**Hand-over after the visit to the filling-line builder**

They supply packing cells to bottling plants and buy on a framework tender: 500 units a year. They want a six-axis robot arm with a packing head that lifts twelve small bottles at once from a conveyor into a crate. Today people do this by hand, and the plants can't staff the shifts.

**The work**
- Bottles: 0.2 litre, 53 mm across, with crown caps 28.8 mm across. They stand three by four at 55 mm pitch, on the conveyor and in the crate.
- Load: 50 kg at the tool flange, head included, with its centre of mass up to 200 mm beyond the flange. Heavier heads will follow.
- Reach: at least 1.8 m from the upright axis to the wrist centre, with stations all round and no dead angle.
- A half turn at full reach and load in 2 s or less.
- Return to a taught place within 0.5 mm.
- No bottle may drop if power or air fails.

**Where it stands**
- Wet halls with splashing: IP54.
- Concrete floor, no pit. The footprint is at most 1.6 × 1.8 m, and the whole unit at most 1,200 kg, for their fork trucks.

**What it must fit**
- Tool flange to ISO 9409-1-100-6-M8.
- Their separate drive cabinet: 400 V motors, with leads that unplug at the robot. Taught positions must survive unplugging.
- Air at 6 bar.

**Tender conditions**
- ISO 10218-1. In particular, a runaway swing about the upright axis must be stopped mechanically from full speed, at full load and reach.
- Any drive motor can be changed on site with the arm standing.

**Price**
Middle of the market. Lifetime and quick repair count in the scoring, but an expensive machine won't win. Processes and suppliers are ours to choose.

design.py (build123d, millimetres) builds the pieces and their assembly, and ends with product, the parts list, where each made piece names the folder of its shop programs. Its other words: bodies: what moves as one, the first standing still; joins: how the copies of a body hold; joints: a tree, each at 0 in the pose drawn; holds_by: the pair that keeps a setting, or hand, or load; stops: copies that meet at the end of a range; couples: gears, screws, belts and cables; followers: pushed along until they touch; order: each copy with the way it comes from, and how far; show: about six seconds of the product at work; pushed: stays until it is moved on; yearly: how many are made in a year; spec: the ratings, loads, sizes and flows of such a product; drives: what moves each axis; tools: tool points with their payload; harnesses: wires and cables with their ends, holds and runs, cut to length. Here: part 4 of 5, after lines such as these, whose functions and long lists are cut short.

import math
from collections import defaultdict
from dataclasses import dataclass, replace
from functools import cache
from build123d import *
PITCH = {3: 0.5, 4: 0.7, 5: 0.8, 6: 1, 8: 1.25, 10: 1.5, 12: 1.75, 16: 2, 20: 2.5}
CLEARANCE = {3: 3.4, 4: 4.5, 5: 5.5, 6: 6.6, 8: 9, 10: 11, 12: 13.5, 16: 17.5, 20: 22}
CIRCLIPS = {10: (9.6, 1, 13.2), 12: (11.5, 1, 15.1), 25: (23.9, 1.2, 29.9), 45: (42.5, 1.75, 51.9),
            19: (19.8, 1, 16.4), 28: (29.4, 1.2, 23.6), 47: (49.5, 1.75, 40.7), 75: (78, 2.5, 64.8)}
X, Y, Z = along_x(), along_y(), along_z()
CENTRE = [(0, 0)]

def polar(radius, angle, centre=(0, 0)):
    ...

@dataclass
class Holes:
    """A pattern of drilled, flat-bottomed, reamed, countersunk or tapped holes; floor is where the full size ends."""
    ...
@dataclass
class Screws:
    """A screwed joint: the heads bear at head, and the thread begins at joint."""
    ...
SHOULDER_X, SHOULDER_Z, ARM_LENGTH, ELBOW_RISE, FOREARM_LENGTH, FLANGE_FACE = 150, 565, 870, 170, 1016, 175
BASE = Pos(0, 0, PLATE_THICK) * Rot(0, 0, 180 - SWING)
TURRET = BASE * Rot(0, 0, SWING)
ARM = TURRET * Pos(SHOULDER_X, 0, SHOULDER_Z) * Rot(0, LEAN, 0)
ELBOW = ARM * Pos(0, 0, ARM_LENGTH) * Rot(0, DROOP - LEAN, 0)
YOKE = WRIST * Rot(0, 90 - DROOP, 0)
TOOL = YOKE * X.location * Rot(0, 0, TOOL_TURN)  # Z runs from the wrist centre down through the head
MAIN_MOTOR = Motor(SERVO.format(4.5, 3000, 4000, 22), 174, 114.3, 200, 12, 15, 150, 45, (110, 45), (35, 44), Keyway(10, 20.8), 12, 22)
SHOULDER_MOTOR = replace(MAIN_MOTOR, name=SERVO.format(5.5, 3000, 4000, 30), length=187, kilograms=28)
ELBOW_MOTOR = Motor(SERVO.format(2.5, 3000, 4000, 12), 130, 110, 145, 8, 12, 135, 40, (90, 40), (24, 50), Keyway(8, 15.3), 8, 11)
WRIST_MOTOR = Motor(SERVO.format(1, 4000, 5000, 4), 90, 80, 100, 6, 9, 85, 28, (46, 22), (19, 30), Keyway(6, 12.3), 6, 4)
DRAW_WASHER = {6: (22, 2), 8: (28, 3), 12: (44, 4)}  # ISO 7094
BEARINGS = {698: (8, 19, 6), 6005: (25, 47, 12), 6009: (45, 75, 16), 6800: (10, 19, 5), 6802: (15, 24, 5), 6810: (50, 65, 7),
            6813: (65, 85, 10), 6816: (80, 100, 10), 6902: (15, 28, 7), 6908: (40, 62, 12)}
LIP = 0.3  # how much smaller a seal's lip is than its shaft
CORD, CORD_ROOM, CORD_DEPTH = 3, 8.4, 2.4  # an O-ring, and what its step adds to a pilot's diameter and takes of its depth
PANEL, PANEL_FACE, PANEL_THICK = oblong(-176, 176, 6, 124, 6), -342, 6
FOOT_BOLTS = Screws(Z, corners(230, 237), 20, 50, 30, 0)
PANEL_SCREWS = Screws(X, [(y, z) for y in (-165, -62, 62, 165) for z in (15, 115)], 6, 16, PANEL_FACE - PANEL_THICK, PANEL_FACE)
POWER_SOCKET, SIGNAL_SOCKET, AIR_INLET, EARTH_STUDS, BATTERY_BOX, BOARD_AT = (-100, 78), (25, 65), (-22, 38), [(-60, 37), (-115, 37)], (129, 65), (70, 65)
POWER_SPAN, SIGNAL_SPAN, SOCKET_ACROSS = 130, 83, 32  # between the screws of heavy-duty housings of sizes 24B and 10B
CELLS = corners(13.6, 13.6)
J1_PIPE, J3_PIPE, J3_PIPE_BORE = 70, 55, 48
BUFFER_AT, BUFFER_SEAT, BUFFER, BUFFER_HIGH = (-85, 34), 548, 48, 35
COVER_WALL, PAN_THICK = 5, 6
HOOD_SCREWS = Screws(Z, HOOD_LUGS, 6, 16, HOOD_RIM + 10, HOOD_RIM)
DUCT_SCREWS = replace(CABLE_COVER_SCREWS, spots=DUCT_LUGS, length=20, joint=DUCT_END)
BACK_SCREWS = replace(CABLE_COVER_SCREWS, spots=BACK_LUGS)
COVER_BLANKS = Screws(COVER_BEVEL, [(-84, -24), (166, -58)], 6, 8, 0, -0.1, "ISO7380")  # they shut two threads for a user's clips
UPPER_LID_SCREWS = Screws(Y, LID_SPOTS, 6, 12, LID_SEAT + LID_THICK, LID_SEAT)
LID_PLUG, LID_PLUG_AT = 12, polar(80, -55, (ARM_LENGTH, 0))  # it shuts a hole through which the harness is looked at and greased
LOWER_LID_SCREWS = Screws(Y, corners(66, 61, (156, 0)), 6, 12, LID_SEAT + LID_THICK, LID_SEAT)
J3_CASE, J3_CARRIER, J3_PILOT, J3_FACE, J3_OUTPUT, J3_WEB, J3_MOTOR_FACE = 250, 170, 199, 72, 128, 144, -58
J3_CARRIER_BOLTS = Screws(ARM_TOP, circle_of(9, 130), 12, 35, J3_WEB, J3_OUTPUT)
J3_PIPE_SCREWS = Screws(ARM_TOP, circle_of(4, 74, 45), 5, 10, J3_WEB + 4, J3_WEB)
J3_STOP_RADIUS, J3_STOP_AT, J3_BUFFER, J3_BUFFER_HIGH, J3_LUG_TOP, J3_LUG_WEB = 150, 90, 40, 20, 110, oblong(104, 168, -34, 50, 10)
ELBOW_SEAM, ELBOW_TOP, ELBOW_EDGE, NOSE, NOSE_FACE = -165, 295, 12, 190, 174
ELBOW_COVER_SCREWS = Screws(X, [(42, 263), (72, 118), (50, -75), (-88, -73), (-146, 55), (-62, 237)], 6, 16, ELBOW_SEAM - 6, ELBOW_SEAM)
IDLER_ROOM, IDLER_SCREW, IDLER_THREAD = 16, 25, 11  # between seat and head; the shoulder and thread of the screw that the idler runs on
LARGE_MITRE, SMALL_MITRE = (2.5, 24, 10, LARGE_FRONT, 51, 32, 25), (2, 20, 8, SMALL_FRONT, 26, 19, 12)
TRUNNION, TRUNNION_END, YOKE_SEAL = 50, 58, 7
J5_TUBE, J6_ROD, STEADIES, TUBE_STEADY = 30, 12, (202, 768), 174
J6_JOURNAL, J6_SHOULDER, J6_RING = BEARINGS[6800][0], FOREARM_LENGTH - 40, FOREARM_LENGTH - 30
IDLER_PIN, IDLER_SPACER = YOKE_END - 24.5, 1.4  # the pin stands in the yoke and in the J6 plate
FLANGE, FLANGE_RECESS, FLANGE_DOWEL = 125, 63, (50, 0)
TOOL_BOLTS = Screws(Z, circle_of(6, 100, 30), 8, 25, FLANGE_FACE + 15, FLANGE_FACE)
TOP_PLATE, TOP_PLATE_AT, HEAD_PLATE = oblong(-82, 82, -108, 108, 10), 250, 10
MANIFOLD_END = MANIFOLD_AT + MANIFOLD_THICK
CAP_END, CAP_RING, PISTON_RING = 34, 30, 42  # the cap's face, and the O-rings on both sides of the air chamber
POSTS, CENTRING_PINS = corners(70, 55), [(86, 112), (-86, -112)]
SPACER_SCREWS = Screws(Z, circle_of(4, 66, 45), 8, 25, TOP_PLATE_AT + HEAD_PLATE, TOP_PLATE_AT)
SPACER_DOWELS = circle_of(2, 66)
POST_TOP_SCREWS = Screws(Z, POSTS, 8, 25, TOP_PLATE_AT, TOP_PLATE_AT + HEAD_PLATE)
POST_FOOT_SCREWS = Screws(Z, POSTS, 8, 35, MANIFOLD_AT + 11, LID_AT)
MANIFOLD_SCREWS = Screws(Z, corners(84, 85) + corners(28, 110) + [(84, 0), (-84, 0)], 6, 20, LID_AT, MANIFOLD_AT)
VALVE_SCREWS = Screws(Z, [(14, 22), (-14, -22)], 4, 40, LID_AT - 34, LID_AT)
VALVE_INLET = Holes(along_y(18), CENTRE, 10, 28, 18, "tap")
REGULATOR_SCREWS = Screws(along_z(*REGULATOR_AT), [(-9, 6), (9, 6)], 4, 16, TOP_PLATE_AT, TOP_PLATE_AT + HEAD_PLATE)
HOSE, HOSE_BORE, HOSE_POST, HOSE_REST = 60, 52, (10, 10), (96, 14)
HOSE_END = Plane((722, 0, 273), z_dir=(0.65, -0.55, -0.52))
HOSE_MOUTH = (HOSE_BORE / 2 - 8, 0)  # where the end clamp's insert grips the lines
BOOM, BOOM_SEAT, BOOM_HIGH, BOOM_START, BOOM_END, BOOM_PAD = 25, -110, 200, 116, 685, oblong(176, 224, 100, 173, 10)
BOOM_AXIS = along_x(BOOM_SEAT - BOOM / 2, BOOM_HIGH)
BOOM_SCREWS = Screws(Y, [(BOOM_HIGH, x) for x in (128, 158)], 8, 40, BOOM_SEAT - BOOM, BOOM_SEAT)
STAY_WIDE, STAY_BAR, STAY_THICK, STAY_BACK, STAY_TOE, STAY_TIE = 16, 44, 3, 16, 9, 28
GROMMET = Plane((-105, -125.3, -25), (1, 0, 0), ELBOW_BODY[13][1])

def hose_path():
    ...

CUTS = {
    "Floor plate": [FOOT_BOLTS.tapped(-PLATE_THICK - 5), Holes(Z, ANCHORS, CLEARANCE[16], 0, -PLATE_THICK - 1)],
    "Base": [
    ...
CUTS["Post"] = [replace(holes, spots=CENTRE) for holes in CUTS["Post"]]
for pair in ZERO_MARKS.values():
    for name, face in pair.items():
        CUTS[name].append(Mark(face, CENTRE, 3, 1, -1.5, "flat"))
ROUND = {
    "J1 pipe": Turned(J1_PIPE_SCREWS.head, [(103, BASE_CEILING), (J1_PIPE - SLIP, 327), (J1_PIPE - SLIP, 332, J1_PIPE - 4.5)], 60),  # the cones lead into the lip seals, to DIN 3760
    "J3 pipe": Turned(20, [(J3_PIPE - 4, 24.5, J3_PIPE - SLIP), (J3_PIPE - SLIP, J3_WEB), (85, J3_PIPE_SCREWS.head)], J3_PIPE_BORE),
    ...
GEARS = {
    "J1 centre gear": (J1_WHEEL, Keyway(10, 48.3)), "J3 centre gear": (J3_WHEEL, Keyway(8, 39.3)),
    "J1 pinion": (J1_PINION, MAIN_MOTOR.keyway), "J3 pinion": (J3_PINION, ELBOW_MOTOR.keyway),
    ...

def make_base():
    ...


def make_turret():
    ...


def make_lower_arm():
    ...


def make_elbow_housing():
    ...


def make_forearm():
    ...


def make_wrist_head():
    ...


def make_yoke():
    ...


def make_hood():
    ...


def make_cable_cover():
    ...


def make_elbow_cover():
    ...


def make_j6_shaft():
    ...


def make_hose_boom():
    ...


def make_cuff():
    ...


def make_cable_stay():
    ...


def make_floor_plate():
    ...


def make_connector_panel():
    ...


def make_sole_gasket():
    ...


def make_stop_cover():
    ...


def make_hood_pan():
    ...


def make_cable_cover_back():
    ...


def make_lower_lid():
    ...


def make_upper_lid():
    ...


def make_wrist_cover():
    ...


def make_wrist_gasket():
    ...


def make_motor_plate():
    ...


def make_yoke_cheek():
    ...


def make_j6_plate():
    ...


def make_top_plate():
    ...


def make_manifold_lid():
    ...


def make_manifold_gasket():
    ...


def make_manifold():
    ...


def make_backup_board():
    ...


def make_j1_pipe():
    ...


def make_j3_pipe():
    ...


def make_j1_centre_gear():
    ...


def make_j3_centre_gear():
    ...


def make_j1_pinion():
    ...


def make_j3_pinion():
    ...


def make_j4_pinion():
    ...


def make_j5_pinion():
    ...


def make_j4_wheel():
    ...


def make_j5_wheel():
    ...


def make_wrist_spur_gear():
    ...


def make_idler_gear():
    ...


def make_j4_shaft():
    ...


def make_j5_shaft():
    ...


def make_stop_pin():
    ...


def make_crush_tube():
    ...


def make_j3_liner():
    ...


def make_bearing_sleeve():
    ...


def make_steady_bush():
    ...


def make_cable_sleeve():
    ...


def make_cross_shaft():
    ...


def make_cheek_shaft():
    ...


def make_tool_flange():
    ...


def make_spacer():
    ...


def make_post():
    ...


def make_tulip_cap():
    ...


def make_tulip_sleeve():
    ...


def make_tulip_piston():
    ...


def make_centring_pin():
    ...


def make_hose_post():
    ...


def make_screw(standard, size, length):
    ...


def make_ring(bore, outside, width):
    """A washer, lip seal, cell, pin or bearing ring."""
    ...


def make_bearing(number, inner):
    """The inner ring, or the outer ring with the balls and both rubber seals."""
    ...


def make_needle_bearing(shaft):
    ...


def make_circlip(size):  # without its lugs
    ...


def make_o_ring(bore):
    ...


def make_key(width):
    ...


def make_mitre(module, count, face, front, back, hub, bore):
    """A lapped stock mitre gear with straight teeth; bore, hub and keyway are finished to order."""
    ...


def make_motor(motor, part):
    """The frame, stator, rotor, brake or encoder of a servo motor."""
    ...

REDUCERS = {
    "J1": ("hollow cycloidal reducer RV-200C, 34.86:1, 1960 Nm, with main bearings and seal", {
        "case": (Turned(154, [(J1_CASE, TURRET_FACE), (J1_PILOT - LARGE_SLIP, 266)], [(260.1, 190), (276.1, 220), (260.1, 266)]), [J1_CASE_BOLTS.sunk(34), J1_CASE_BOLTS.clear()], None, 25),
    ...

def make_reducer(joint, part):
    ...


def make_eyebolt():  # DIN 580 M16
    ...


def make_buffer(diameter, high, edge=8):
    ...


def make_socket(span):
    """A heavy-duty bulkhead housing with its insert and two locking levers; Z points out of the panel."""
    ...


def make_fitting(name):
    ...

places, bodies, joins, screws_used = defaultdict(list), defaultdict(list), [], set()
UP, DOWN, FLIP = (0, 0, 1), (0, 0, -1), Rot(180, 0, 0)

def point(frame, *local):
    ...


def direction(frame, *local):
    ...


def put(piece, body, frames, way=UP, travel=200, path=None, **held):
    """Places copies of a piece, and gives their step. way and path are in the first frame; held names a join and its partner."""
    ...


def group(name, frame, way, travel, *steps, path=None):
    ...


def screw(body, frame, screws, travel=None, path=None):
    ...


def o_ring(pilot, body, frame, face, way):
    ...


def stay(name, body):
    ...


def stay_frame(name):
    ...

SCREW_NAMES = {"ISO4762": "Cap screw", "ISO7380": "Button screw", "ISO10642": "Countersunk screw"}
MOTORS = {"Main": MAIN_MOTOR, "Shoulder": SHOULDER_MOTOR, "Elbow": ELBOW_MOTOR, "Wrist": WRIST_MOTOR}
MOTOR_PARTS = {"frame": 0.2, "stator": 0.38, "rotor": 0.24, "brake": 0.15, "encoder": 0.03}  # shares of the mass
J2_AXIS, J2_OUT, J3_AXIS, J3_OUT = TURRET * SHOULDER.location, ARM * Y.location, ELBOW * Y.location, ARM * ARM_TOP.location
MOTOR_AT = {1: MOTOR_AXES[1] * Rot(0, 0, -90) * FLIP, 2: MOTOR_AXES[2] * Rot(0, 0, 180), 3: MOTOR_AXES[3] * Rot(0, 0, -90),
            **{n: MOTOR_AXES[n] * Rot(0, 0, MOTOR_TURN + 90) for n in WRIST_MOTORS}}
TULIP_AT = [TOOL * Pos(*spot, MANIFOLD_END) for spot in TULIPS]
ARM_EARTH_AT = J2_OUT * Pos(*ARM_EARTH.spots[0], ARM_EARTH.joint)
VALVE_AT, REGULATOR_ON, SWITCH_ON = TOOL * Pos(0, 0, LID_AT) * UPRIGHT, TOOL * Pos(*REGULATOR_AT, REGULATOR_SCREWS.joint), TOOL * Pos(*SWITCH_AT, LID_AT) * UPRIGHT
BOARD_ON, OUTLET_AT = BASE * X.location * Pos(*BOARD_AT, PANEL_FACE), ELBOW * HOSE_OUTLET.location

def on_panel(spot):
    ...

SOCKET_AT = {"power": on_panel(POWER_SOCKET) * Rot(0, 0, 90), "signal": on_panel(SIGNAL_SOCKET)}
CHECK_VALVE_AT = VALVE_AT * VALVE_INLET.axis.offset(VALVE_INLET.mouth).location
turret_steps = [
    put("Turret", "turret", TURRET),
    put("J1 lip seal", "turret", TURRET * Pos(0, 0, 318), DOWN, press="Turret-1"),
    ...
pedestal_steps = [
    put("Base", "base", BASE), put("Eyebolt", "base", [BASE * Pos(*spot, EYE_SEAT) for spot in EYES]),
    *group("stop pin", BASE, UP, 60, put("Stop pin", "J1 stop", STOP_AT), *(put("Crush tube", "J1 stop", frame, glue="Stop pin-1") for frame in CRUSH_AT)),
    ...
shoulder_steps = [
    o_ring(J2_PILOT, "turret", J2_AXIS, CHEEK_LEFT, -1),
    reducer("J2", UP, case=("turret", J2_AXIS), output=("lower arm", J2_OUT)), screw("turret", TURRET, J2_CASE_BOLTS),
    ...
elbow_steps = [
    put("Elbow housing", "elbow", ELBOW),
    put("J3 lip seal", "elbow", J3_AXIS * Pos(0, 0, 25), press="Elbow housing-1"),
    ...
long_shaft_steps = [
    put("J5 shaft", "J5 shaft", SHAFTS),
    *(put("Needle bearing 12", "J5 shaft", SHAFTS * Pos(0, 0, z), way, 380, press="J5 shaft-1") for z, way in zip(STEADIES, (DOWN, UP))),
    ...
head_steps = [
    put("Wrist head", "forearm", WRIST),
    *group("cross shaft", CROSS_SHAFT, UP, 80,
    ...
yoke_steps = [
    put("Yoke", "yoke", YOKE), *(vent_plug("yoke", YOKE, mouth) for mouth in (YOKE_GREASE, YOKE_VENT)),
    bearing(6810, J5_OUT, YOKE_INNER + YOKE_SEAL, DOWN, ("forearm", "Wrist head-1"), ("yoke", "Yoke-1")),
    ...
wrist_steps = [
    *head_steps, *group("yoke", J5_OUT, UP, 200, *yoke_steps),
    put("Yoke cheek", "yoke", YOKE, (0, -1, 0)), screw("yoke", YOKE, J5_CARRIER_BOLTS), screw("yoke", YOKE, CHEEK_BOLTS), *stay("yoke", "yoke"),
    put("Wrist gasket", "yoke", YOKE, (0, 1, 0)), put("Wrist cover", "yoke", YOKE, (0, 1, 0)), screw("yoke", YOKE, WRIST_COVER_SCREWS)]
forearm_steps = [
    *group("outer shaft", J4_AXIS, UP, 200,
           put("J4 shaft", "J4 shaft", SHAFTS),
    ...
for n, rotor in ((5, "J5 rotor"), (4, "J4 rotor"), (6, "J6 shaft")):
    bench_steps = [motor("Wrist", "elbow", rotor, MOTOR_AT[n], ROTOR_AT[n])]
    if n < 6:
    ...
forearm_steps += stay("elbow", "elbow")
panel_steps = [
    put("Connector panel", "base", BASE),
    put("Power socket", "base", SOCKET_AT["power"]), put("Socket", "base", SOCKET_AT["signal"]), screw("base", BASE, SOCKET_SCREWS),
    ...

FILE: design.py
cover_steps = [
    *group("cable cover back", TURRET, (0, 1, 0), 60, put("Cable cover back", "turret", TURRET), *stay("cover", "turret"),
           put("Cable sleeve", "turret", J2_AXIS, DOWN, press="Cable cover back-1"), put("O-ring 71", "turret", J2_AXIS * Pos(0, 0, 192), DOWN, 20)),
    *group("panel", BASE, (-1, 0, 0), 100, *panel_steps), screw("base", BASE, PANEL_SCREWS),
    put("Cell", "base", [on_panel(BATTERY_BOX) * Pos(*spot, -45) for spot in CELLS]),
    put("Battery lid", "base", on_panel(BATTERY_BOX)), screw("base", on_panel(BATTERY_BOX), Screws(Z, CENTRE, 4, 10, 9, 5)),
    put("Power plug", "base", SOCKET_AT["power"]), put("Cabinet plug", "base", SOCKET_AT["signal"]),
    put("Cable cover", "turret", TURRET, (0, 1, 0)), screw("turret", TURRET, DUCT_SCREWS), screw("turret", TURRET, BACK_SCREWS), screw("turret", TURRET, COVER_BLANKS),
    put("Lower lid", "lower arm", ARM, path=[(0, 4, 0), (0, 0, 40), (0, 100, 0)]), screw("lower arm", ARM, LOWER_LID_SCREWS),
    put("Upper lid", "lower arm", ARM, (0, 1, 0)), screw("lower arm", ARM, UPPER_LID_SCREWS),
    put("Lid plug", "lower arm", J2_OUT * Pos(*LID_PLUG_AT, UPPER_LID_SCREWS.head), UP, 20, press="Upper lid-1"),
    put("Hood", "turret", TURRET, path=[(0, 0, 400), (0, -500, 0)]), screw("turret", TURRET, HOOD_SCREWS),
    *group("elbow cover", ELBOW, (-1, 0, 0), 200, put("Elbow cover", "elbow", ELBOW),
           put("Hose outlet", "elbow", OUTLET_AT), put("Outlet nut", "elbow", OUTLET_AT * Pos(0, 0, -COVER_WALL - 6), DOWN, 12)),
    screw("elbow", ELBOW, ELBOW_COVER_SCREWS, 180)]

packer_steps = [
    put("Manifold", "tool", TOOL), put("Manifold gasket", "tool", TOOL, DOWN), put("Manifold lid", "tool", TOOL, DOWN), screw("tool", TOOL, MANIFOLD_SCREWS),
    put("Post", "tool", [TOOL * Pos(*spot) for spot in POSTS], DOWN), screw("tool", TOOL, POST_FOOT_SCREWS),
    put("Valve", "tool", VALVE_AT), put("Check valve", "tool", CHECK_VALVE_AT), screw("tool", TOOL, VALVE_SCREWS), put("Pressure switch", "tool", SWITCH_ON),
    put("O-ring 12", "tool", [frame * Pos(0, 0, -CORD_DEPTH / 2) for frame in TULIP_AT]), put("Tulip cap", "tool", TULIP_AT),
    put("O-ring 37", "tool", [frame * Pos(0, 0, CAP_RING) for frame in TULIP_AT], UP, 20)]
for k, frame in enumerate(TULIP_AT):
    piston = group(f"piston {k + 1}", frame, DOWN, 80, put("Tulip piston", "pistons", frame), put("O-ring 37", "pistons", frame * Pos(0, 0, PISTON_RING), DOWN, 20))
    packer_steps += group(f"tulip {k + 1}", frame, UP, 140, put("Tulip sleeve", "tool", frame), put("Cuff", "tool", frame, DOWN), *piston)
packer_steps.append(put("Centring pin", "tool", [TOOL * Pos(*spot, MANIFOLD_END) for spot in CENTRING_PINS]))

order = [
    put("Floor plate", "base", BASE), put("Sole gasket", "base", BASE, glue="Floor plate-1"),
    *group("pedestal", BASE, UP, 100, *pedestal_steps), screw("base", BASE, FOOT_BOLTS),
    *shoulder_steps,
    *group("elbow", J3_AXIS, DOWN, 200, *elbow_steps), screw("lower arm", ARM, J3_CARRIER_BOLTS, 110),
    o_ring(J3_PIPE, "lower arm", J3_OUT, J3_WEB, -1), put("J3 pipe", "lower arm", J3_OUT), screw("lower arm", ARM, J3_PIPE_SCREWS, 80),
    put("J3 liner", "lower arm", J3_OUT, press="J3 pipe-1"),
    *forearm_steps, *cover_steps,
    put("Flange dowel", "tool", TOOL * Pos(*FLANGE_DOWEL, FLANGE_FACE - 8), press="Tool flange-1"),
    put("Spacer", "tool", TOOL), screw("tool", TOOL, TOOL_BOLTS),
    *group("top plate", TOOL, UP, 120, put("Top plate", "tool", TOOL),
           put("Plate dowel", "tool", [TOOL * Pos(*spot, TOP_PLATE_AT - 11) for spot in SPACER_DOWELS], DOWN, press="Top plate-1"),
           put("Regulator", "tool", REGULATOR_ON), screw("tool", TOOL, REGULATOR_SCREWS), *stay("head", "tool")),
    screw("tool", TOOL, SPACER_SCREWS),
    *group("packing head", TOOL, UP, 100, *packer_steps), screw("tool", TOOL, POST_TOP_SCREWS, 40),
    put("Hose rest", "elbow", ELBOW * Pos(*HOSE_REST, ELBOW_TOP)), put("Hose post", "elbow", ELBOW * Pos(*HOSE_POST, ELBOW_TOP)),
    put("Hose collar", "elbow", ELBOW, clamp="Hose-1"),
    *group("boom", ELBOW, (0, -1, 0), 200, put("Hose boom", "elbow", ELBOW), put("Hose end clamp", "elbow", ELBOW, (1, 0, 0), 40, clamp="Hose-1")),
    screw("elbow", ELBOW, BOOM_SCREWS),
    # The hose is held at three places on the elbow; only the lines that leave it follow the wrist
    {"put": put("Hose", "elbow", ELBOW, clamp="Hose outlet-1")["put"], "in_place": "threaded"}]

# ---------------------------------------------------------------- wiring
# The cabinet feeds the two sockets in the base; its stop circuit drops the servo contactor and the brake supply.
# The motors' plugs are bought to IP54, since those of J1 to J3 stand outside the sealed rooms.
# Power socket: 400 V three-phase and earth from six servo amplifiers. J1 (15.5 A) and J2 (16 A) have the 690 V 40 A contacts 1 to 8,
#   J3 (7.5 A) and J4 to J6 (4 A) the 400 V 16 A contacts 9 to 24; the brakes' 90 V 0.4 A have the 250 V contacts 25 to 36 to themselves.
#   The frame's earth goes to a stud on the panel, and a lead from a second stud bonds the lower arm, which carries no motor.
# Signal socket: 5 V 0.3 A and a screened serial pair from the axis card to each encoder;
#   24 V 0.2 A, one output for the head's valve and one input for its pressure switch.
# No thick cable crosses J1 to J3. Fine-stranded cores and 2.2 mm pairs and quads, good for 820 degrees a metre, lie loose and greased in a braid;
#   J3 twists them by 153 degrees each way on 0.2 m, in an acetal liner, and J1 by 180 on 0.28 m.
# Four cells: 6 V 2 mA through the backup board, on a pair of wires to each encoder; they are changed with the cabinet on.
# Air: 6 bar from the inlet to the head's regulator, then 4 bar through a check valve and the valve, which is powered to let go,
#   so neither a power cut nor a burst hose drops a bottle.


def end(copy, by, frame, at=(0, 0, 0), out=UP, row=(1, 0, 0), **more):
    out = direction(frame, *out)
    row = list(Vector(out).cross(Vector(more["exit"]))) if "exit" in more else direction(frame, *row)
    return {"on": copy, "by": by, "at": point(frame, *at), "out": out, "row": row, **more}


def tied(name, bundle, on_stem=False):
    """A cable tie round a bundle and the bar or stem of a stay."""
    spot, along = ((0, STAY_TIE / 2), UP) if on_stem else ((STAY_BAR / 2 - 7, STAY_TIE), (0, 1, 0))
    frame = stay_frame(name)
    copy = places["Cable stay"].index(frame) + 1
    return {"tie": f"Cable stay-{copy}", "at": point(frame, -STAY_BACK - bundle / 2, *spot), "along": direction(frame, *along)}


def sleeved(*via):
    return {"via": list(via), "cover": "sleeve"}


def braided(*via):
    return {"via": list(via), "cover": "braid"}


def fine_cable(kind, start, stop, amps, *cores):
    """Each core is (net, pin, pin, colour)."""
    return {**kind, "from": start, "to": stop, "cores": [[net, str(here), str(there), colour, amps] for net, here, there, colour in cores]}


def led(frame, *spots):
    return [point(frame, *spot) for spot in spots]


# For each axis: motor, its copy, power plug, cores in mm2, amps, and the way its angled plugs point
FEEDS = {1: ("Main", 1, "M23", 4, 15.5, direction(TURRET, 1, 0, 0)), 2: ("Shoulder", 1, "M23", 4, 16, direction(TURRET, -1, 0, 0)),
         3: ("Elbow", 1, "M17", 1.5, 7.5, None),
         4: ("Wrist", 2, "M17", 0.75, 4, direction(ELBOW, *DOWN)), 5: ("Wrist", 1, "M17", 0.75, 4, None),
         6: ("Wrist", 3, "M17", 0.75, 4, direction(ELBOW, *DOWN))}
AIR_HOSE = {"kind": "PU hose 6x4", "d": 6}
PAIR = {"kind": "2x0.25 flex PTFE 600 V twisted pair", "d": 2.2}
QUAD = {"kind": "4x0.14 flex PTFE twisted quad", "d": 2.2}
ENCODER_QUAD = {"kind": "2x0.2+2x0.08 screened twisted pairs, thin-wall PTFE robot cable", "d": 2.2}
TOOL_CORES = [("+24V", "brown"), ("GRIP", "white"), ("0V", "blue"), ("HELD", "black")]
# For each lead from the cabinet: socket, plug, amps of its largest contacts, cable diameter
LEADS = {"power": ("Power socket-1", "Power plug-1", 40, 23), "signal": ("Socket-1", "Cabinet plug-1", 10, 15)}

arm_ends = {
    **{name: end(socket, "heavy-duty", SOCKET_AT[name], (0, 0, -6), DOWN, (0, 1, 0), amps=amps, keyed="by size") for name, (socket, _, amps, _) in LEADS.items()},
    "earth": end("Earth stud-2", "ring M6", on_panel(EARTH_STUDS[0]), (0, 0, -PANEL_THICK), (0.4, -0.9, 0), DOWN),
    "bond": end("Earth stud-3", "ring M6", on_panel(EARTH_STUDS[1]), (0, 0, -PANEL_THICK), (1, 0, 0), DOWN),
    "arm earth": end("Earth stud-1", "ring M6", ARM_EARTH_AT, (0, 0, 5), (1, 0, 0), UP),
    "inlet": end("Air inlet-1", "fitting", on_panel(AIR_INLET), (0, 0, -14), DOWN),
    "backup": {"board": "Backup board-1", "ref": "J2"},
    "air": end("Hose outlet-1", "fitting", OUTLET_AT, (0, 10, -13), DOWN), "tool": end("Hose outlet-1", "M8 4", OUTLET_AT, (0, -10, -13), DOWN)}
arm_wires = [["PE", "power.37", "earth.1", "4 mm2 green-yellow"], ["PE", "bond.1", "arm earth.1", "4 mm2 flex PTFE green-yellow"]]
tool_lines = [(net, 24 + pin, pin, colour) for pin, (net, colour) in enumerate(TOOL_CORES, 1)]
arm_cables = [{**AIR_HOSE, "from": "inlet", "to": "air"}, fine_cable(QUAD, "signal", "tool", 0.2, *tool_lines)]
for n, (size, copy, plug, section, amps, leaves) in FEEDS.items():
    power_socket, encoder_socket = (MOTOR_AT[n] * mouth.location for mouth in MOTORS[size].sockets())
    angled = {"keyed": "labelled, and cut to length", **({"exit": leaves} if leaves else {})}
    arm_ends[f"motor {n}"] = end(f"{size} motor brake-{copy}", f"{plug} 6", power_socket, **angled, fitted_in_place=n <= 3)  # these pass a grommet first
    arm_ends[f"encoder {n}"] = end(f"{size} motor encoder-{copy}", "M12 8", encoder_socket, **angled)
    first = 4 * (n - 1)
    phases = [(f"U{n}", "brown", amps), (f"V{n}", "black", amps), (f"W{n}", "grey", amps), ("PE", "green-yellow", 0)]
    arm_wires += [[net, f"power.{first + pin}", f"motor {n}.{pin}", f"{section} mm2 flex PTFE 600 V {colour}", load] for pin, (net, colour, load) in enumerate(phases, 1)]
    encoder_cores = [("+5V", "red"), ("GND", "black"), (f"PRQ{n}", "green"), (f"XPRQ{n}", "yellow")]
    arm_cables += [fine_cable(PAIR, "power", f"motor {n}", 0.4, (f"BK{n}", 23 + 2 * n, 5, "red"), (f"BKC{n}", 24 + 2 * n, 6, "white")),
                   fine_cable(ENCODER_QUAD, "signal", f"encoder {n}", 0.3, *((net, first + pin, pin, colour) for pin, (net, colour) in enumerate(encoder_cores, 1))),
                   fine_cable(PAIR, "backup", f"encoder {n}", 0.001, ("+6V", n, 5, "orange"), ("GND", n + 6, 6, "black"))]

arm_runs = [
    {"via": ["power", 205, "base"], "cover": "ties"}, ["backup", 240, "base"],
    ["signal", 177, "base"], ["inlet", 230, "base"], ["earth", 190, "power"],
    ["bond", 262, "base"], ["arm", 125, *led(ARM, (-16, 156, 190)), "arm earth"],
    braided("base", 535, *led(BASE, (-70, -12, 58), (0, -16, 125)), *led(TURRET, (4, -16, 320), (27, -44, 366)), "turret"),
    sleeved("turret", 365, *led(TURRET, (26, -200, 385), (15, -275, 470)), "motor 1"),
    ["turret", 370, *led(TURRET, (26, -180, 400), (15, -228, 520)), "encoder 1"],
    sleeved("turret", 275, *led(TURRET, (45, -190, 395)), "motor 2"),
    ["turret", 345, *led(TURRET, (34, -170, 385), (60, -250, 455)), "encoder 2"],
    braided("base", 825, *led(BASE, (-70, 10, 58), (0, 12, 125)), *led(TURRET, (0, 8, 320), (0, 55, 376), (-4, 190, 372), (10, 244, 395)), "cover"),
    braided("cover", 365, *led(TURRET, (122, 250, 532), (150, 207, 565)), *led(ARM, (0, 166, 45)), "arm"),
    braided("arm", 1095, *led(ARM, (0, 150, 400), (0, 160, 700), (0, 182, 815), (0, 140, 870)), *led(ELBOW, (0, 35, 0), (-28, -14, -16), (-100, 0, -40)), "elbow"),
    sleeved("elbow", 400, *led(ELBOW, (-262, 0, -38), (-255, -72, -30), (-150, -66, -8), (-105, -105, -16.5)), "outside"),
    sleeved("outside", 110, "motor 3"), sleeved("outside", 190, *led(ELBOW, (-80, -235, -60)), "encoder 3"),
    sleeved("elbow", 275, *led(ELBOW, (-255, -10, -25), (-225, -78, 45)), "motor 4"),
    ["elbow", 325, *led(ELBOW, (-262, -20, -28), (-230, -106, 50)), "encoder 4"],
    sleeved("elbow", 200, *led(ELBOW, (-265, -4, 5)), "motor 5"),
    ["elbow", 235, *led(ELBOW, (-282, -20, 12)), "encoder 5"],
    sleeved("elbow", 230, *led(ELBOW, (-245, 22, 10), (-218, 22, 85)), "motor 6"),
    ["elbow", 260, *led(ELBOW, (-252, 8, 10), (-226, -4, 100)), "encoder 6"],
    ["elbow", 255, *led(ELBOW, (-262, 0, -20), (-255, -55, 50)), "air"],
    ["elbow", 255, *led(ELBOW, (-268, -10, -30), (-255, -72, 30)), "tool"]]

hose_mouth = ELBOW * HOSE_END.location
head_ends = {
    "air": end("Hose outlet-1", "fitting", OUTLET_AT, (0, 10, 12)), "tool": end("Hose outlet-1", "M8 4", OUTLET_AT, (0, -10, 12)),
    "regulator": end("Regulator-1", "fitting", REGULATOR_ON, (-32, -9, 22), (-1, 0, 0), UP),
    "strip": {"by": "strip", "body": "tool", "at": point(TOOL, -92, 8, 275), "along": direction(TOOL, *UP)},
    "valve": end("Valve-1", "M8 3", VALVE_AT, (0, -72, 18), (0, -1, 0), exit=direction(TOOL, -1, 0, 0)),
    "switch": end("Pressure switch-1", "M8 4", SWITCH_ON, (0, 0, 26), exit=direction(TOOL, 0, 1, 0))}
head_runs = [
    ["air", 77, "gather"], ["tool", 46, "gather"],
    {"via": ["gather", 1378, *led(ELBOW, *(hose_path() @ (k / 14) for k in range(2, 14))), "mouth"], "in": "Hose-1"},
    braided("mouth", 1120, *led(ELBOW, (820, -110, 175), (885, -180, 30), (910, -195, -125)), *led(YOKE, (150, -160, -70)), "yoke"),
    braided("yoke", 810, *led(YOKE, (120, -135, 70)), *led(TOOL, *((*polar(102, 120 - 45 * k), 158 + 10 * max(k - 1, 0)) for k in range(6))), "head"),
    ["head", 225, *led(TOOL, (-100, 25, 240), (-75, 70, 278)), "regulator"],
    ["head", 78, "strip"], ["strip", 170, "valve"], ["strip", 60, "switch"]]

harnesses = [
    {"name": "Cells", "after": "Backup board-1",
     "ends": {"box": end("Battery box-1", "lead", on_panel(BATTERY_BOX), (-20, 0, -48), DOWN), "board": {"board": "Backup board-1", "ref": "J1"}},
     "runs": [["box", 75, "board"]], "cables": [fine_cable(PAIR, "box", "board", 0.002, ("CELLS", 1, 1, "red"), ("GND", 2, 2, "black"))]},
    {"name": "Arm", "after": "@cable cover back", "ends": arm_ends, "runs": arm_runs, "wires": arm_wires, "cables": arm_cables,
     "holds": {"base": tied("base", 20), "turret": tied("turret", 14), "cover": tied("cover", 17), "arm": tied("arm", 17), "elbow": tied("elbow", 19, on_stem=True),
               "outside": {"at": point(ELBOW * GROMMET.location, 0, 0, 20), "along": direction(ELBOW * GROMMET.location, *UP)}}},
    {"name": "Head", "ends": head_ends, "runs": head_runs,
     "holds": {"gather": {"at": point(OUTLET_AT, 0, 0, 85), "along": direction(OUTLET_AT, *UP)}, "yoke": tied("yoke", 12), "head": tied("head", 12),
               "mouth": {"by": "Hose end clamp-1", "at": point(hose_mouth, *HOSE_MOUTH, 4), "along": direction(hose_mouth, *UP)}},
     "cables": [{**AIR_HOSE, "from": "air", "to": "regulator"},
                {"kind": "4x0.25 robot cable", "d": 4.8, "from": "tool", "to": "strip", "cores": [[net, str(pin), str(pin), colour, 0.2] for pin, (net, colour) in enumerate(TOOL_CORES, 1)]},
                fine_cable(PAIR, "strip", "switch", 0.2, ("+24V", 1, 1, "brown"), ("HELD", 4, 4, "black")),
                fine_cable(PAIR, "strip", "valve", 0.2, ("GRIP", 2, 1, "white"), ("0V", 3, 3, "blue"))]},
    {"name": "Grip air",
     "ends": {"regulator": end("Regulator-1", "fitting", REGULATOR_ON, (-32, 9, 22), (-1, 0, 0), UP), "valve": end("Check valve-1", "fitting", CHECK_VALVE_AT, (0, 0, 30))},
     "runs": [["regulator", 190, *led(TOOL, (-30, 112, 286), (-26, 145, 305), (0, 120, 317)), "valve"]], "cables": [{**AIR_HOSE, "from": "regulator", "to": "valve"}]}]
for name, (socket, hood, amps, diameter) in LEADS.items():
    plug = end(socket, "heavy-duty", SOCKET_AT[name], (0, 0, 112), drawn=hood, amps=amps, keyed="by size")
    across = (BASE.inverse() * SOCKET_AT[name]).position.Y
    away = {"by": "open", "at": point(BASE, -690, across, diameter / 2 + 0.5), "out": direction(BASE, 1, 0, 0)}
    harnesses.append({"name": f"{name.title()} lead", "ends": {"robot": plug, "cabinet": away}, "runs": [["robot", 245, "cabinet"]],
                      "cables": [{"kind": "robot connection cable", "d": diameter, "from": "robot", "to": "cabinet"}]})

# ---------------------------------------------------------------- the product

YELLOW, DARK_GREY = "#f6d50a paint", "#4a4745 paint"
DUCTILE, CAST_ALLOY, ALLOY, SHEET_ALLOY = "ductile iron", "aluminium A356", "aluminium 6061-T6", "aluminium 5052-H32"
# The foundry ages A356 to T6 and stress-relieves the iron; these steps are not listed
MILD, TEMPERED_STEEL, ACETAL, STAINLESS = "mild steel S235", "alloy steel 42CrMo4", "acetal (POM)", "stainless steel 303"
POWER_CONNECTOR = "heavy-duty connector 24B with levers and hood: crimp modules 2 x 4 poles 690 V 40 A, 2 x 8 poles 400 V 16 A, 12 poles 250 V 10 A"
SIGNAL_CONNECTOR = "heavy-duty connector 10B with levers and hood: crimp insert 42 poles 250 V 10 A"
SPECIAL_BEARINGS = {698: "flanged ball bearing F698-ZZ C3"}
MADE = {
    "Floor plate": (MILD, "#8d8680 paint"), "Base": ("cast iron", DARK_GREY), "Connector panel": (MILD, DARK_GREY),
    **dict.fromkeys(("Turret", "Lower arm", "Wrist head"), (DUCTILE, YELLOW)),
    **dict.fromkeys(("Elbow housing", "Forearm", "Yoke", "Hood", "Cable cover", "Elbow cover"), (CAST_ALLOY, YELLOW)),
    **dict.fromkeys(("Lower lid", "Upper lid", "Wrist cover"), (SHEET_ALLOY, YELLOW)),
    **dict.fromkeys(("Hood pan", "Cable cover back"), (MILD, YELLOW)),
    "Stop pin": (TEMPERED_STEEL, "blackened steel"), "Stop cover": ("structural steel S355", DARK_GREY), "Crush tube": ("aluminium 6063-T6", "aluminium"),
    "Sole gasket": ("foam", "black rubber"),
    "Yoke cheek": (ALLOY, YELLOW), "J6 plate": (MILD, "blackened steel"), "Cable stay": ("structural steel S355", "zinc steel"),
    **dict.fromkeys(("Motor plate", "Spacer", "Top plate", "Post", "Manifold lid", "Manifold", "Tulip cap", "Hose boom", "Steady bush"), (ALLOY, "aluminium")),
    **dict.fromkeys(GEARS, ("case-hardening steel 16MnCr5", "steel")),
    **dict.fromkeys(("J4 shaft", "J5 shaft", "J6 shaft", "Cross shaft", "Cheek shaft"), (TEMPERED_STEEL, "steel")),
    **dict.fromkeys(("J1 pipe", "J3 pipe", "Bearing sleeve", "Tool flange"), ("steel C45", "blackened steel")),
    **dict.fromkeys(("Centring pin", "Hose post"), (STAINLESS, "stainless steel")),
    **dict.fromkeys(("Cable sleeve", "J3 liner"), (ACETAL, "black plastic")), "Tulip sleeve": (ACETAL, "#3f8f45 plastic"), "Tulip piston": (ACETAL, "white plastic"),
    **dict.fromkeys(("Cuff", "Manifold gasket", "Wrist gasket"), ("rubber NBR", "black rubber")), "Backup board": ("FR4", "green"),
}


def thread(male, d, start, end, pitch=None, frame=Location()):
    return {"male": male, "d": d, "pitch": pitch or PITCH[d], "from": point(frame, 0, 0, start), "to": point(frame, 0, 0, end)}


def threads_in(features):
    return [tapped for holes in features if isinstance(holes, Holes) for tapped in holes.threads()]


def bought(name, finish, material, grams, *threads):
    return {"bought": name, "finish": finish, "material": material, "grams": grams, "threads": list(threads)}


pieces = {}
for name, (material, finish) in MADE.items():
    cut_on_lathe = [thread(male, d, start, end, pitch) for male, d, pitch, start, end in (ROUND[name].threads if name in ROUND else ())]
    pieces[name] = {"folder": name.lower().replace(" ", "_"), "material": material, "finish": finish, "threads": threads_in(CUTS.get(name, ())) + cut_on_lathe}
for size, unit in MOTORS.items():
    for part, share in MOTOR_PARTS.items():
        finish = {"stator": "copper", "rotor": "steel", "encoder": "#c8202a plastic"}.get(part, "black paint")
        pieces[f"{size} motor {part}"] = bought(unit.name, finish, "steel", round(1000 * share * unit.kilograms), *(unit.draw_hole().threads() if part == "rotor" else ()))
for joint, (name, parts) in REDUCERS.items():
    for part, (_, holes, _, kilograms) in parts.items():
        pieces[f"{joint} reducer {part}"] = bought(name, "black paint" if part == "case" else "steel", "steel", 1000 * kilograms, *threads_in(holes))
pieces |= {f"{SCREW_NAMES[standard]} M{size}x{length}": {"bought": f"{standard} M{size}x{length}", "finish": "blackened steel"} for standard, size, length in sorted(screws_used)}
for number in BEARINGS:
    name = f"BEARING {number}" if number in (6005, 6800, 6802, 6902) else SPECIAL_BEARINGS.get(number, f"ball bearing {number}-2RS")
    pieces |= {f"Bearing {number} {ring}": {"bought": name, "finish": "steel", "material": "steel"} for ring in ("inner", "outer")}
pieces |= {f"O-ring {bore}": {"bought": f"ORING {bore}x{CORD}"} for bore in (12, 37, 55, 70, 71, 80, 110, 114, 199, 280, 284)}
pieces |= {f"Circlip {size}": {"bought": f"circlip DIN {471 if groove < size else 472} {size}x{thick}", "finish": "blackened steel", "material": "spring steel", "flexible": True}
           for size, (groove, thick, _) in CIRCLIPS.items()}
pieces["Circlip 19"]["bought"] = "circlip without lugs (snap ring) for bores, 19x1"
pieces |= {f"Draw washer M{size}": {"bought": f"extra large washer M{size} ISO 7094", "finish": "steel", "material": "steel"} for size in DRAW_WASHER}
pieces |= {
    "J1 lip seal": bought("rotary shaft seal 70x85x8 NBR", "black rubber", "rubber NBR", 25),
    "J3 lip seal": bought("rotary shaft seal 55x72x8 NBR", "black rubber", "rubber NBR", 22),
    "Shaft lip seal": bought("rotary shaft seal 30x37x4 NBR", "black rubber", "rubber NBR", 3),
    "Wrist lip seal": bought("rotary shaft seal 30x47x7 NBR", "black rubber", "rubber NBR", 13),
    "Yoke lip seal": bought("rotary shaft seal 50x65x7 NBR", "black rubber", "rubber NBR", 17),
    "Needle bearing 12": bought("drawn cup needle bearing HK1214-2RS, greased", "steel", "steel", 8),
    "Needle bearing 30": bought("drawn cup needle bearing HK3016", "steel", "steel", 31),
    "Steady bearing": bought("drawn cup needle bearing HK3016-2RS, greased", "steel", "steel", 31),
    "Idler screw": bought("shoulder screw ISO 7379 8x25 M6", "blackened steel", "steel", 17, thread(True, 6, -IDLER_SCREW, -IDLER_SCREW - IDLER_THREAD)),
    "Mitre shim": bought("shim ring 10x13x4, chosen for the backlash", "steel", "steel", 1.7),
    "Idler spacer": bought("shim ring 8x11x1.4", "steel", "steel", 0.5),
    "Wheel nut": bought("slotted lock nut M24x1.5", "blackened steel", "steel", 25, thread(False, 24, 2, -4, 1.5)),
    "Key": bought("parallel key DIN 6885 A 4x4x8", "steel", "steel", 1),
    "Small key": bought("parallel key DIN 6885 A 3x3x8", "steel", "steel", 0.5),
    "Vent plug": {"bought": "ISO4026 M8x8", "finish": "blackened steel"},
    "Dowel": {"bought": "ISO2338 8x32"}, "Wrist dowel": {"bought": "ISO2338 8x20"}, "Flange dowel": {"bought": "ISO2338 8x16"}, "Plate dowel": {"bought": "ISO2338 6x20"},
    "Large mitre gear": bought("stock mitre gear module 2.5, 24 teeth, hardened and lapped", "steel", "steel", 210),
    "Small mitre gear": bought("stock mitre gear module 2, 20 teeth, hardened and lapped", "steel", "steel", 65),
    "J6 mitre gear": bought("stock mitre gear module 2, 20 teeth, bore 10, hardened and lapped", "steel", "steel", 68),
    "Coupling": bought("clamp coupling, 19 keyed to a sliding spline bore of module 0.5 and 20 teeth", "blackened steel", "steel", 180),
    "Eyebolt": bought("eyebolt DIN 580 M16", "zinc steel", "steel", 280, thread(True, 16, 0, -27)),
    "Stop buffer": bought("rubber buffer 48x35 with M10 stud", "black rubber", "rubber NR", 110, thread(True, 10, 0, -16)),
    "J3 buffer": bought("polyurethane buffer 40x20, 95 Shore A, with M10 stud", "black rubber", "TPU", 60, thread(True, 10, 0, -16)),
    "Hose rest": bought("rubber buffer 48x20 with M10 stud", "black rubber", "rubber NR", 80, thread(True, 10, 0, -16)),
    "Grommet": bought("split sealing grommet 25x10", "black rubber", "rubber NBR", 7),
    "Turret grommet": bought("split sealing grommet 25x15", "black rubber", "rubber NBR", 5),
    "Lid plug": bought("ribbed blanking plug 12", "black rubber", "rubber NBR", 2),
    "Power socket": bought(POWER_CONNECTOR, "grey paint", "aluminium", 290),
    "Power plug": bought(POWER_CONNECTOR, "aluminium", "aluminium", 380),
    "Socket": bought(SIGNAL_CONNECTOR, "grey paint", "aluminium", 160),
    "Cabinet plug": bought(SIGNAL_CONNECTOR, "aluminium", "aluminium", 220),
    "Battery box": bought("panel battery holder for four C cells, with leads", "black plastic", "ABS", 90, thread(False, 4, 5, -5)),
    "Battery lid": bought("lid of panel battery holder", "black plastic", "ABS", 14),
    "Cell": bought("alkaline cell LR14 1.5 V", "steel", "steel", 66),
    "Air inlet": bought("bulkhead push-in union M10 for 6 mm hose", "nickel", "brass", 20, thread(True, 10, 0, -14)),
    "Earth stud": bought("earth stud M6 with nuts", "brass", "brass", 12, thread(True, 6, 0, -16)),
    "Standoff": bought("male-female standoff M3x8", "brass", "brass", 1.2, thread(True, 3, 0, -4), thread(False, 3, 8, 2)),
    "Valve": bought("3/2 solenoid valve 24 V 2 W, normally open, sub-base outlet with gasket, with silencer", "#2b2f55 paint", "aluminium", 260, *VALVE_INLET.threads()),
    "Check valve": bought("non-return valve M10 with seal, push-in for 6 mm hose", "nickel", "brass", 25, thread(True, 10, 0, -8)),
    "Pressure switch": bought("pressure switch 24 V, two-wire, 0 to 6 bar, M10 port with seal", "stainless steel", "stainless steel 304", 60, thread(True, 10, 0, -8)),
    "Regulator": bought("air regulator 0 to 6 bar with gauge", "aluminium", "aluminium", 240, *Holes(Z, REGULATOR_SCREWS.spots, 4, 0, 9, "tap").threads()),
    "Hose": bought("flexible polyurethane robot conduit NW52", "#1d1b1c plastic", "TPU", 520),
    "Hose collar": bought("conduit clamp NW52 on a ball-jointed arm, M10 stud", "dark grey plastic", "PA6-GF30", 330,
                          thread(True, 10, 0, -14, frame=Pos(*HOSE_POST, ELBOW_TOP + ROUND["Hose post"].end))),
    "Hose end clamp": bought("conduit end clamp NW52 with cable insert, on a ball-jointed arm, M10 stud", "dark grey plastic", "PA6-GF30", 360,
                             thread(True, 10, 0, -14, frame=BOOM_AXIS.offset(BOOM_END).location)),
    "Hose outlet": bought("conduit clamp fitting NW52 M50 with air and M8 feed-throughs", "black plastic", "PA6", 140, thread(True, 50, 0, -13, 1.5)),
    "Outlet nut": bought("lock nut M50x1.5", "black plastic", "PA6", 12, thread(False, 50, 0, 6, 1.5)),
}

if __name__ == "__main__":
    assembly = Compound(children=[
        *[place * make_floor_plate() for place in places["Floor plate"]],  # Floor plate
        *[place * make_base() for place in places["Base"]],  # Base
        *[place * make_connector_panel() for place in places["Connector panel"]],  # Connector panel
        *[place * make_turret() for place in places["Turret"]],  # Turret
        *[place * make_lower_arm() for place in places["Lower arm"]],  # Lower arm
        *[place * make_wrist_head() for place in places["Wrist head"]],  # Wrist head
        *[place * make_elbow_housing() for place in places["Elbow housing"]],  # Elbow housing
        *[place * make_forearm() for place in places["Forearm"]],  # Forearm
        *[place * make_yoke() for place in places["Yoke"]],  # Yoke
        *[place * make_hood() for place in places["Hood"]],  # Hood
        *[place * make_cable_cover() for place in places["Cable cover"]],  # Cable cover
        *[place * make_elbow_cover() for place in places["Elbow cover"]],  # Elbow cover
        *[place * make_lower_lid() for place in places["Lower lid"]],  # Lower lid
        *[place * make_upper_lid() for place in places["Upper lid"]],  # Upper lid
        *[place * make_wrist_cover() for place in places["Wrist cover"]],  # Wrist cover
        *[place * make_hood_pan() for place in places["Hood pan"]],  # Hood pan
        *[place * make_cable_cover_back() for place in places["Cable cover back"]],  # Cable cover back
        *[place * make_yoke_cheek() for place in places["Yoke cheek"]],  # Yoke cheek
        *[place * make_j6_plate() for place in places["J6 plate"]],  # J6 plate
        *[place * make_cable_stay() for place in places["Cable stay"]],  # Cable stay
        *[place * make_motor_plate() for place in places["Motor plate"]],  # Motor plate
        *[place * make_spacer() for place in places["Spacer"]],  # Spacer
        *[place * make_top_plate() for place in places["Top plate"]],  # Top plate
        *[place * make_post() for place in places["Post"]],  # Post
        *[place * make_manifold_lid() for place in places["Manifold lid"]],  # Manifold lid
        *[place * make_manifold() for place in places["Manifold"]],  # Manifold
        *[place * make_tulip_cap() for place in places["Tulip cap"]],  # Tulip cap
        *[place * make_j1_centre_gear() for place in places["J1 centre gear"]],  # J1 centre gear
        *[place * make_j3_centre_gear() for place in places["J3 centre gear"]],  # J3 centre gear
        *[place * make_j1_pinion() for place in places["J1 pinion"]],  # J1 pinion
        *[place * make_j3_pinion() for place in places["J3 pinion"]],  # J3 pinion
        *[place * make_j4_pinion() for place in places["J4 pinion"]],  # J4 pinion
        *[place * make_j5_pinion() for place in places["J5 pinion"]],  # J5 pinion
        *[place * make_j4_wheel() for place in places["J4 wheel"]],  # J4 wheel
        *[place * make_j5_wheel() for place in places["J5 wheel"]],  # J5 wheel
        *[place * make_wrist_spur_gear() for place in places["Wrist spur gear"]],  # Wrist spur gear
        *[place * make_idler_gear() for place in places["Idler gear"]],  # Idler gear
        *[place * make_j4_shaft() for place in places["J4 shaft"]],  # J4 shaft
        *[place * make_j5_shaft() for place in places["J5 shaft"]],  # J5 shaft
        *[place * make_cross_shaft() for place in places["Cross shaft"]],  # Cross shaft
        *[place * make_cheek_shaft() for place in places["Cheek shaft"]],  # Cheek shaft
        *[place * make_j6_shaft() for place in places["J6 shaft"]],  # J6 shaft
        *[place * make_j1_pipe() for place in places["J1 pipe"]],  # J1 pipe
        *[place * make_j3_pipe() for place in places["J3 pipe"]],  # J3 pipe
        *[place * make_tool_flange() for place in places["Tool flange"]],  # Tool flange
        *[place * make_centring_pin() for place in places["Centring pin"]],  # Centring pin
        *[place * make_hose_post() for place in places["Hose post"]],  # Hose post
        *[place * make_hose_boom() for place in places["Hose boom"]],  # Hose boom
        *[place * make_stop_pin() for place in places["Stop pin"]],  # Stop pin
        *[place * make_crush_tube() for place in places["Crush tube"]],  # Crush tube
        *[place * make_j3_liner() for place in places["J3 liner"]],  # J3 liner
        *[place * make_bearing_sleeve() for place in places["Bearing sleeve"]],  # Bearing sleeve
        *[place * make_steady_bush() for place in places["Steady bush"]],  # Steady bush
        *[place * make_stop_cover() for place in places["Stop cover"]],  # Stop cover
        *[place * make_sole_gasket() for place in places["Sole gasket"]],  # Sole gasket
        *[place * make_cable_sleeve() for place in places["Cable sleeve"]],  # Cable sleeve
        *[place * make_tulip_sleeve() for place in places["Tulip sleeve"]],  # Tulip sleeve
        *[place * make_tulip_piston() for place in places["Tulip piston"]],  # Tulip piston
        *[place * make_cuff() for place in places["Cuff"]],  # Cuff
        *[place * make_manifold_gasket() for place in places["Manifold gasket"]],  # Manifold gasket
        *[place * make_wrist_gasket() for place in places["Wrist gasket"]],  # Wrist gasket
        *[place * make_backup_board() for place in places["Backup board"]],  # Backup board
        *[place * make_motor(MAIN_MOTOR, "frame") for place in places["Main motor frame"]],  # Main motor frame
        *[place * make_motor(MAIN_MOTOR, "stator") for place in places["Main motor stator"]],  # Main motor stator
        *[place * make_motor(MAIN_MOTOR, "rotor") for place in places["Main motor rotor"]],  # Main motor rotor
        *[place * make_motor(MAIN_MOTOR, "brake") for place in places["Main motor brake"]],  # Main motor brake
        *[place * make_motor(MAIN_MOTOR, "encoder") for place in places["Main motor encoder"]],  # Main motor encoder
        *[place * make_motor(SHOULDER_MOTOR, "frame") for place in places["Shoulder motor frame"]],  # Shoulder motor frame
        *[place * make_motor(SHOULDER_MOTOR, "stator") for place in places["Shoulder motor stator"]],  # Shoulder motor stator
        *[place * make_motor(SHOULDER_MOTOR, "rotor") for place in places["Shoulder motor rotor"]],  # Shoulder motor rotor
        *[place * make_motor(SHOULDER_MOTOR, "brake") for place in places["Shoulder motor brake"]],  # Shoulder motor brake
        *[place * make_motor(SHOULDER_MOTOR, "encoder") for place in places["Shoulder motor encoder"]],  # Shoulder motor encoder
        *[place * make_motor(ELBOW_MOTOR, "frame") for place in places["Elbow motor frame"]],  # Elbow motor frame
        *[place * make_motor(ELBOW_MOTOR, "stator") for place in places["Elbow motor stator"]],  # Elbow motor stator
        *[place * make_motor(ELBOW_MOTOR, "rotor") for place in places["Elbow motor rotor"]],  # Elbow motor rotor
        *[place * make_motor(ELBOW_MOTOR, "brake") for place in places["Elbow motor brake"]],  # Elbow motor brake
        *[place * make_motor(ELBOW_MOTOR, "encoder") for place in places["Elbow motor encoder"]],  # Elbow motor encoder
        *[place * make_motor(WRIST_MOTOR, "frame") for place in places["Wrist motor frame"]],  # Wrist motor frame
        *[place * make_motor(WRIST_MOTOR, "stator") for place in places["Wrist motor stator"]],  # Wrist motor stator
        *[place * make_motor(WRIST_MOTOR, "rotor") for place in places["Wrist motor rotor"]],  # Wrist motor rotor
        *[place * make_motor(WRIST_MOTOR, "brake") for place in places["Wrist motor brake"]],  # Wrist motor brake
        *[place * make_motor(WRIST_MOTOR, "encoder") for place in places["Wrist motor encoder"]],  # Wrist motor encoder
        *[place * make_reducer("J1", "case") for place in places["J1 reducer case"]],  # J1 reducer case
        *[place * make_reducer("J1", "output") for place in places["J1 reducer output"]],  # J1 reducer output

        *[place * make_reducer("J1", "input") for place in places["J1 reducer input"]],  # J1 reducer input
        *[place * make_reducer("J2", "case") for place in places["J2 reducer case"]],  # J2 reducer case
        *[place * make_reducer("J2", "output") for place in places["J2 reducer output"]],  # J2 reducer output
        *[place * make_reducer("J2", "input") for place in places["J2 reducer input"]],  # J2 reducer input
        *[place * make_reducer("J3", "case") for place in places["J3 reducer case"]],  # J3 reducer case
        *[place * make_reducer("J3", "output") for place in places["J3 reducer output"]],  # J3 reducer output
        *[place * make_reducer("J3", "input") for place in places["J3 reducer input"]],  # J3 reducer input
        *[place * make_reducer("J4", "case") for place in places["J4 reducer case"]],  # J4 reducer case
        *[place * make_reducer("J4", "output") for place in places["J4 reducer output"]],  # J4 reducer output
        *[place * make_reducer("J4", "input") for place in places["J4 reducer input"]],  # J4 reducer input
        *[place * make_reducer("J5", "case") for place in places["J5 reducer case"]],  # J5 reducer case
        *[place * make_reducer("J5", "output") for place in places["J5 reducer output"]],  # J5 reducer output
        *[place * make_reducer("J5", "input") for place in places["J5 reducer input"]],  # J5 reducer input
        *[place * make_reducer("J6", "case") for place in places["J6 reducer case"]],  # J6 reducer case
        *[place * make_reducer("J6", "output") for place in places["J6 reducer output"]],  # J6 reducer output
        *[place * make_reducer("J6", "input") for place in places["J6 reducer input"]],  # J6 reducer input
        *[place * make_screw("ISO10642", 8, 25) for place in places["Countersunk screw M8x25"]],  # Countersunk screw M8x25
        *[place * make_screw("ISO4762", 3, 6) for place in places["Cap screw M3x6"]],  # Cap screw M3x6
        *[place * make_screw("ISO4762", 4, 10) for place in places["Cap screw M4x10"]],  # Cap screw M4x10
        *[place * make_screw("ISO4762", 4, 16) for place in places["Cap screw M4x16"]],  # Cap screw M4x16
        *[place * make_screw("ISO4762", 4, 40) for place in places["Cap screw M4x40"]],  # Cap screw M4x40
        *[place * make_screw("ISO4762", 5, 10) for place in places["Cap screw M5x10"]],  # Cap screw M5x10
        *[place * make_screw("ISO4762", 5, 25) for place in places["Cap screw M5x25"]],  # Cap screw M5x25
        *[place * make_screw("ISO4762", 5, 30) for place in places["Cap screw M5x30"]],  # Cap screw M5x30
        *[place * make_screw("ISO4762", 5, 35) for place in places["Cap screw M5x35"]],  # Cap screw M5x35
        *[place * make_screw("ISO4762", 6, 10) for place in places["Cap screw M6x10"]],  # Cap screw M6x10
        *[place * make_screw("ISO4762", 6, 12) for place in places["Cap screw M6x12"]],  # Cap screw M6x12
        *[place * make_screw("ISO4762", 6, 16) for place in places["Cap screw M6x16"]],  # Cap screw M6x16
        *[place * make_screw("ISO4762", 6, 20) for place in places["Cap screw M6x20"]],  # Cap screw M6x20
        *[place * make_screw("ISO4762", 6, 25) for place in places["Cap screw M6x25"]],  # Cap screw M6x25
        *[place * make_screw("ISO4762", 6, 40) for place in places["Cap screw M6x40"]],  # Cap screw M6x40
        *[place * make_screw("ISO4762", 8, 10) for place in places["Cap screw M8x10"]],  # Cap screw M8x10
        *[place * make_screw("ISO4762", 8, 20) for place in places["Cap screw M8x20"]],  # Cap screw M8x20
        *[place * make_screw("ISO4762", 8, 25) for place in places["Cap screw M8x25"]],  # Cap screw M8x25
        *[place * make_screw("ISO4762", 8, 35) for place in places["Cap screw M8x35"]],  # Cap screw M8x35
        *[place * make_screw("ISO4762", 8, 40) for place in places["Cap screw M8x40"]],  # Cap screw M8x40
        *[place * make_screw("ISO4762", 10, 40) for place in places["Cap screw M10x40"]],  # Cap screw M10x40
        *[place * make_screw("ISO4762", 10, 50) for place in places["Cap screw M10x50"]],  # Cap screw M10x50
        *[place * make_screw("ISO4762", 12, 20) for place in places["Cap screw M12x20"]],  # Cap screw M12x20
        *[place * make_screw("ISO4762", 12, 30) for place in places["Cap screw M12x30"]],  # Cap screw M12x30
        *[place * make_screw("ISO4762", 12, 35) for place in places["Cap screw M12x35"]],  # Cap screw M12x35
        *[place * make_screw("ISO4762", 12, 90) for place in places["Cap screw M12x90"]],  # Cap screw M12x90
        *[place * make_screw("ISO4762", 16, 50) for place in places["Cap screw M16x50"]],  # Cap screw M16x50
        *[place * make_screw("ISO4762", 20, 30) for place in places["Cap screw M20x30"]],  # Cap screw M20x30
        *[place * make_screw("ISO4762", 20, 50) for place in places["Cap screw M20x50"]],  # Cap screw M20x50
        *[place * make_screw("ISO7380", 5, 16) for place in places["Button screw M5x16"]],  # Button screw M5x16
        *[place * make_screw("ISO7380", 6, 8) for place in places["Button screw M6x8"]],  # Button screw M6x8
        *[place * make_bearing(698, inner=True) for place in places["Bearing 698 inner"]],  # Bearing 698 inner
        *[place * make_bearing(698, inner=False) for place in places["Bearing 698 outer"]],  # Bearing 698 outer
        *[place * make_bearing(6005, inner=True) for place in places["Bearing 6005 inner"]],  # Bearing 6005 inner
        *[place * make_bearing(6005, inner=False) for place in places["Bearing 6005 outer"]],  # Bearing 6005 outer
        *[place * make_bearing(6800, inner=True) for place in places["Bearing 6800 inner"]],  # Bearing 6800 inner
        *[place * make_bearing(6800, inner=False) for place in places["Bearing 6800 outer"]],  # Bearing 6800 outer
        *[place * make_bearing(6802, inner=True) for place in places["Bearing 6802 inner"]],  # Bearing 6802 inner
        *[place * make_bearing(6802, inner=False) for place in places["Bearing 6802 outer"]],  # Bearing 6802 outer
        *[place * make_bearing(6810, inner=True) for place in places["Bearing 6810 inner"]],  # Bearing 6810 inner
        *[place * make_bearing(6810, inner=False) for place in places["Bearing 6810 outer"]],  # Bearing 6810 outer
        *[place * make_bearing(6813, inner=True) for place in places["Bearing 6813 inner"]],  # Bearing 6813 inner
        *[place * make_bearing(6813, inner=False) for place in places["Bearing 6813 outer"]],  # Bearing 6813 outer
        *[place * make_bearing(6816, inner=True) for place in places["Bearing 6816 inner"]],  # Bearing 6816 inner
        *[place * make_bearing(6816, inner=False) for place in places["Bearing 6816 outer"]],  # Bearing 6816 outer
        *[place * make_bearing(6902, inner=True) for place in places["Bearing 6902 inner"]],  # Bearing 6902 inner
        *[place * make_bearing(6902, inner=False) for place in places["Bearing 6902 outer"]],  # Bearing 6902 outer
        *[place * make_bearing(6009, inner=True) for place in places["Bearing 6009 inner"]],  # Bearing 6009 inner
        *[place * make_bearing(6009, inner=False) for place in places["Bearing 6009 outer"]],  # Bearing 6009 outer
        *[place * make_bearing(6908, inner=True) for place in places["Bearing 6908 inner"]],  # Bearing 6908 inner
        *[place * make_bearing(6908, inner=False) for place in places["Bearing 6908 outer"]],  # Bearing 6908 outer
        *[place * make_o_ring(12) for place in places["O-ring 12"]],  # O-ring 12
        *[place * make_o_ring(37) for place in places["O-ring 37"]],  # O-ring 37
        *[place * make_o_ring(55) for place in places["O-ring 55"]],  # O-ring 55
        *[place * make_o_ring(70) for place in places["O-ring 70"]],  # O-ring 70
        *[place * make_o_ring(71) for place in places["O-ring 71"]],  # O-ring 71
        *[place * make_o_ring(80) for place in places["O-ring 80"]],  # O-ring 80
        *[place * make_o_ring(110) for place in places["O-ring 110"]],  # O-ring 110
        *[place * make_o_ring(114) for place in places["O-ring 114"]],  # O-ring 114
        *[place * make_o_ring(199) for place in places["O-ring 199"]],  # O-ring 199
        *[place * make_o_ring(280) for place in places["O-ring 280"]],  # O-ring 280
        *[place * make_o_ring(284) for place in places["O-ring 284"]],  # O-ring 284
        *[place * make_circlip(12) for place in places["Circlip 12"]],  # Circlip 12
        *[place * make_circlip(25) for place in places["Circlip 25"]],  # Circlip 25
        *[place * make_circlip(45) for place in places["Circlip 45"]],  # Circlip 45
        *[place * make_circlip(28) for place in places["Circlip 28"]],  # Circlip 28
        *[place * make_circlip(47) for place in places["Circlip 47"]],  # Circlip 47
        *[place * make_circlip(10) for place in places["Circlip 10"]],  # Circlip 10
        *[place * make_circlip(19) for place in places["Circlip 19"]],  # Circlip 19
        *[place * make_circlip(75) for place in places["Circlip 75"]],  # Circlip 75
        *[place * make_ring(CLEARANCE[6], *DRAW_WASHER[6]) for place in places["Draw washer M6"]],  # Draw washer M6
        *[place * make_ring(CLEARANCE[8], *DRAW_WASHER[8]) for place in places["Draw washer M8"]],  # Draw washer M8
        *[place * make_ring(CLEARANCE[12], *DRAW_WASHER[12]) for place in places["Draw washer M12"]],  # Draw washer M12
        *[place * make_ring(J1_PIPE - LIP, 85, 8) for place in places["J1 lip seal"]],  # J1 lip seal
        *[place * make_ring(J3_PIPE - LIP, 72, 8) for place in places["J3 lip seal"]],  # J3 lip seal
        *[place * make_ring(J5_TUBE - LIP, 37, 4) for place in places["Shaft lip seal"]],  # Shaft lip seal
        *[place * make_ring(J5_TUBE - LIP, 47, 7) for place in places["Wrist lip seal"]],  # Wrist lip seal
        *[place * make_ring(TRUNNION - LIP, 65, YOKE_SEAL) for place in places["Yoke lip seal"]],  # Yoke lip seal
        *[place * make_needle_bearing(J6_ROD) for place in places["Needle bearing 12"]],  # Needle bearing 12
        *[place * make_needle_bearing(J5_TUBE) for place in places["Needle bearing 30"]],  # Needle bearing 30
        *[place * make_needle_bearing(J5_TUBE) for place in places["Steady bearing"]],  # Steady bearing
        *[place * make_fitting("Idler screw") for place in places["Idler screw"]],  # Idler screw
        *[place * make_ring(J6_JOURNAL + 0.05, 13, 4) for place in places["Mitre shim"]],  # Mitre shim
        *[place * make_ring(8.05, 11, IDLER_SPACER) for place in places["Idler spacer"]],  # Idler spacer
        *[place * make_fitting("Wheel nut") for place in places["Wheel nut"]],  # Wheel nut
        *[place * make_key(4) for place in places["Key"]],  # Key
        *[place * make_key(3) for place in places["Small key"]],  # Small key
        *[place * make_screw("ISO4026", 8, 8) for place in places["Vent plug"]],  # Vent plug
        *[place * make_ring(0, 8, 32) for place in places["Dowel"]],  # Dowel
        *[place * make_ring(0, 8, 20) for place in places["Wrist dowel"]],  # Wrist dowel
        *[place * make_ring(0, 8, 16) for place in places["Flange dowel"]],  # Flange dowel
        *[place * make_ring(0, 6, 20) for place in places["Plate dowel"]],  # Plate dowel
        *[place * make_mitre(*LARGE_MITRE) for place in places["Large mitre gear"]],  # Large mitre gear
        *[place * make_mitre(*SMALL_MITRE) for place in places["Small mitre gear"]],  # Small mitre gear
        *[place * make_mitre(*SMALL_MITRE[:-1], J6_JOURNAL) for place in places["J6 mitre gear"]],  # J6 mitre gear
        *[place * make_fitting("Coupling") for place in places["Coupling"]],  # Coupling
        *[place * make_eyebolt() for place in places["Eyebolt"]],  # Eyebolt
        *[place * make_buffer(BUFFER, BUFFER_HIGH) for place in places["Stop buffer"]],  # Stop buffer
        *[place * make_buffer(J3_BUFFER, J3_BUFFER_HIGH, 2) for place in places["J3 buffer"]],  # J3 buffer
        *[place * make_buffer(BUFFER, 20) for place in places["Hose rest"]],  # Hose rest
        *[place * make_fitting("Grommet") for place in places["Grommet"]],  # Grommet
        *[place * make_fitting("Turret grommet") for place in places["Turret grommet"]],  # Turret grommet
        *[place * make_fitting("Lid plug") for place in places["Lid plug"]],  # Lid plug
        *[place * make_socket(POWER_SPAN) for place in places["Power socket"]],  # Power socket
        *[place * make_socket(SIGNAL_SPAN) for place in places["Socket"]],  # Socket
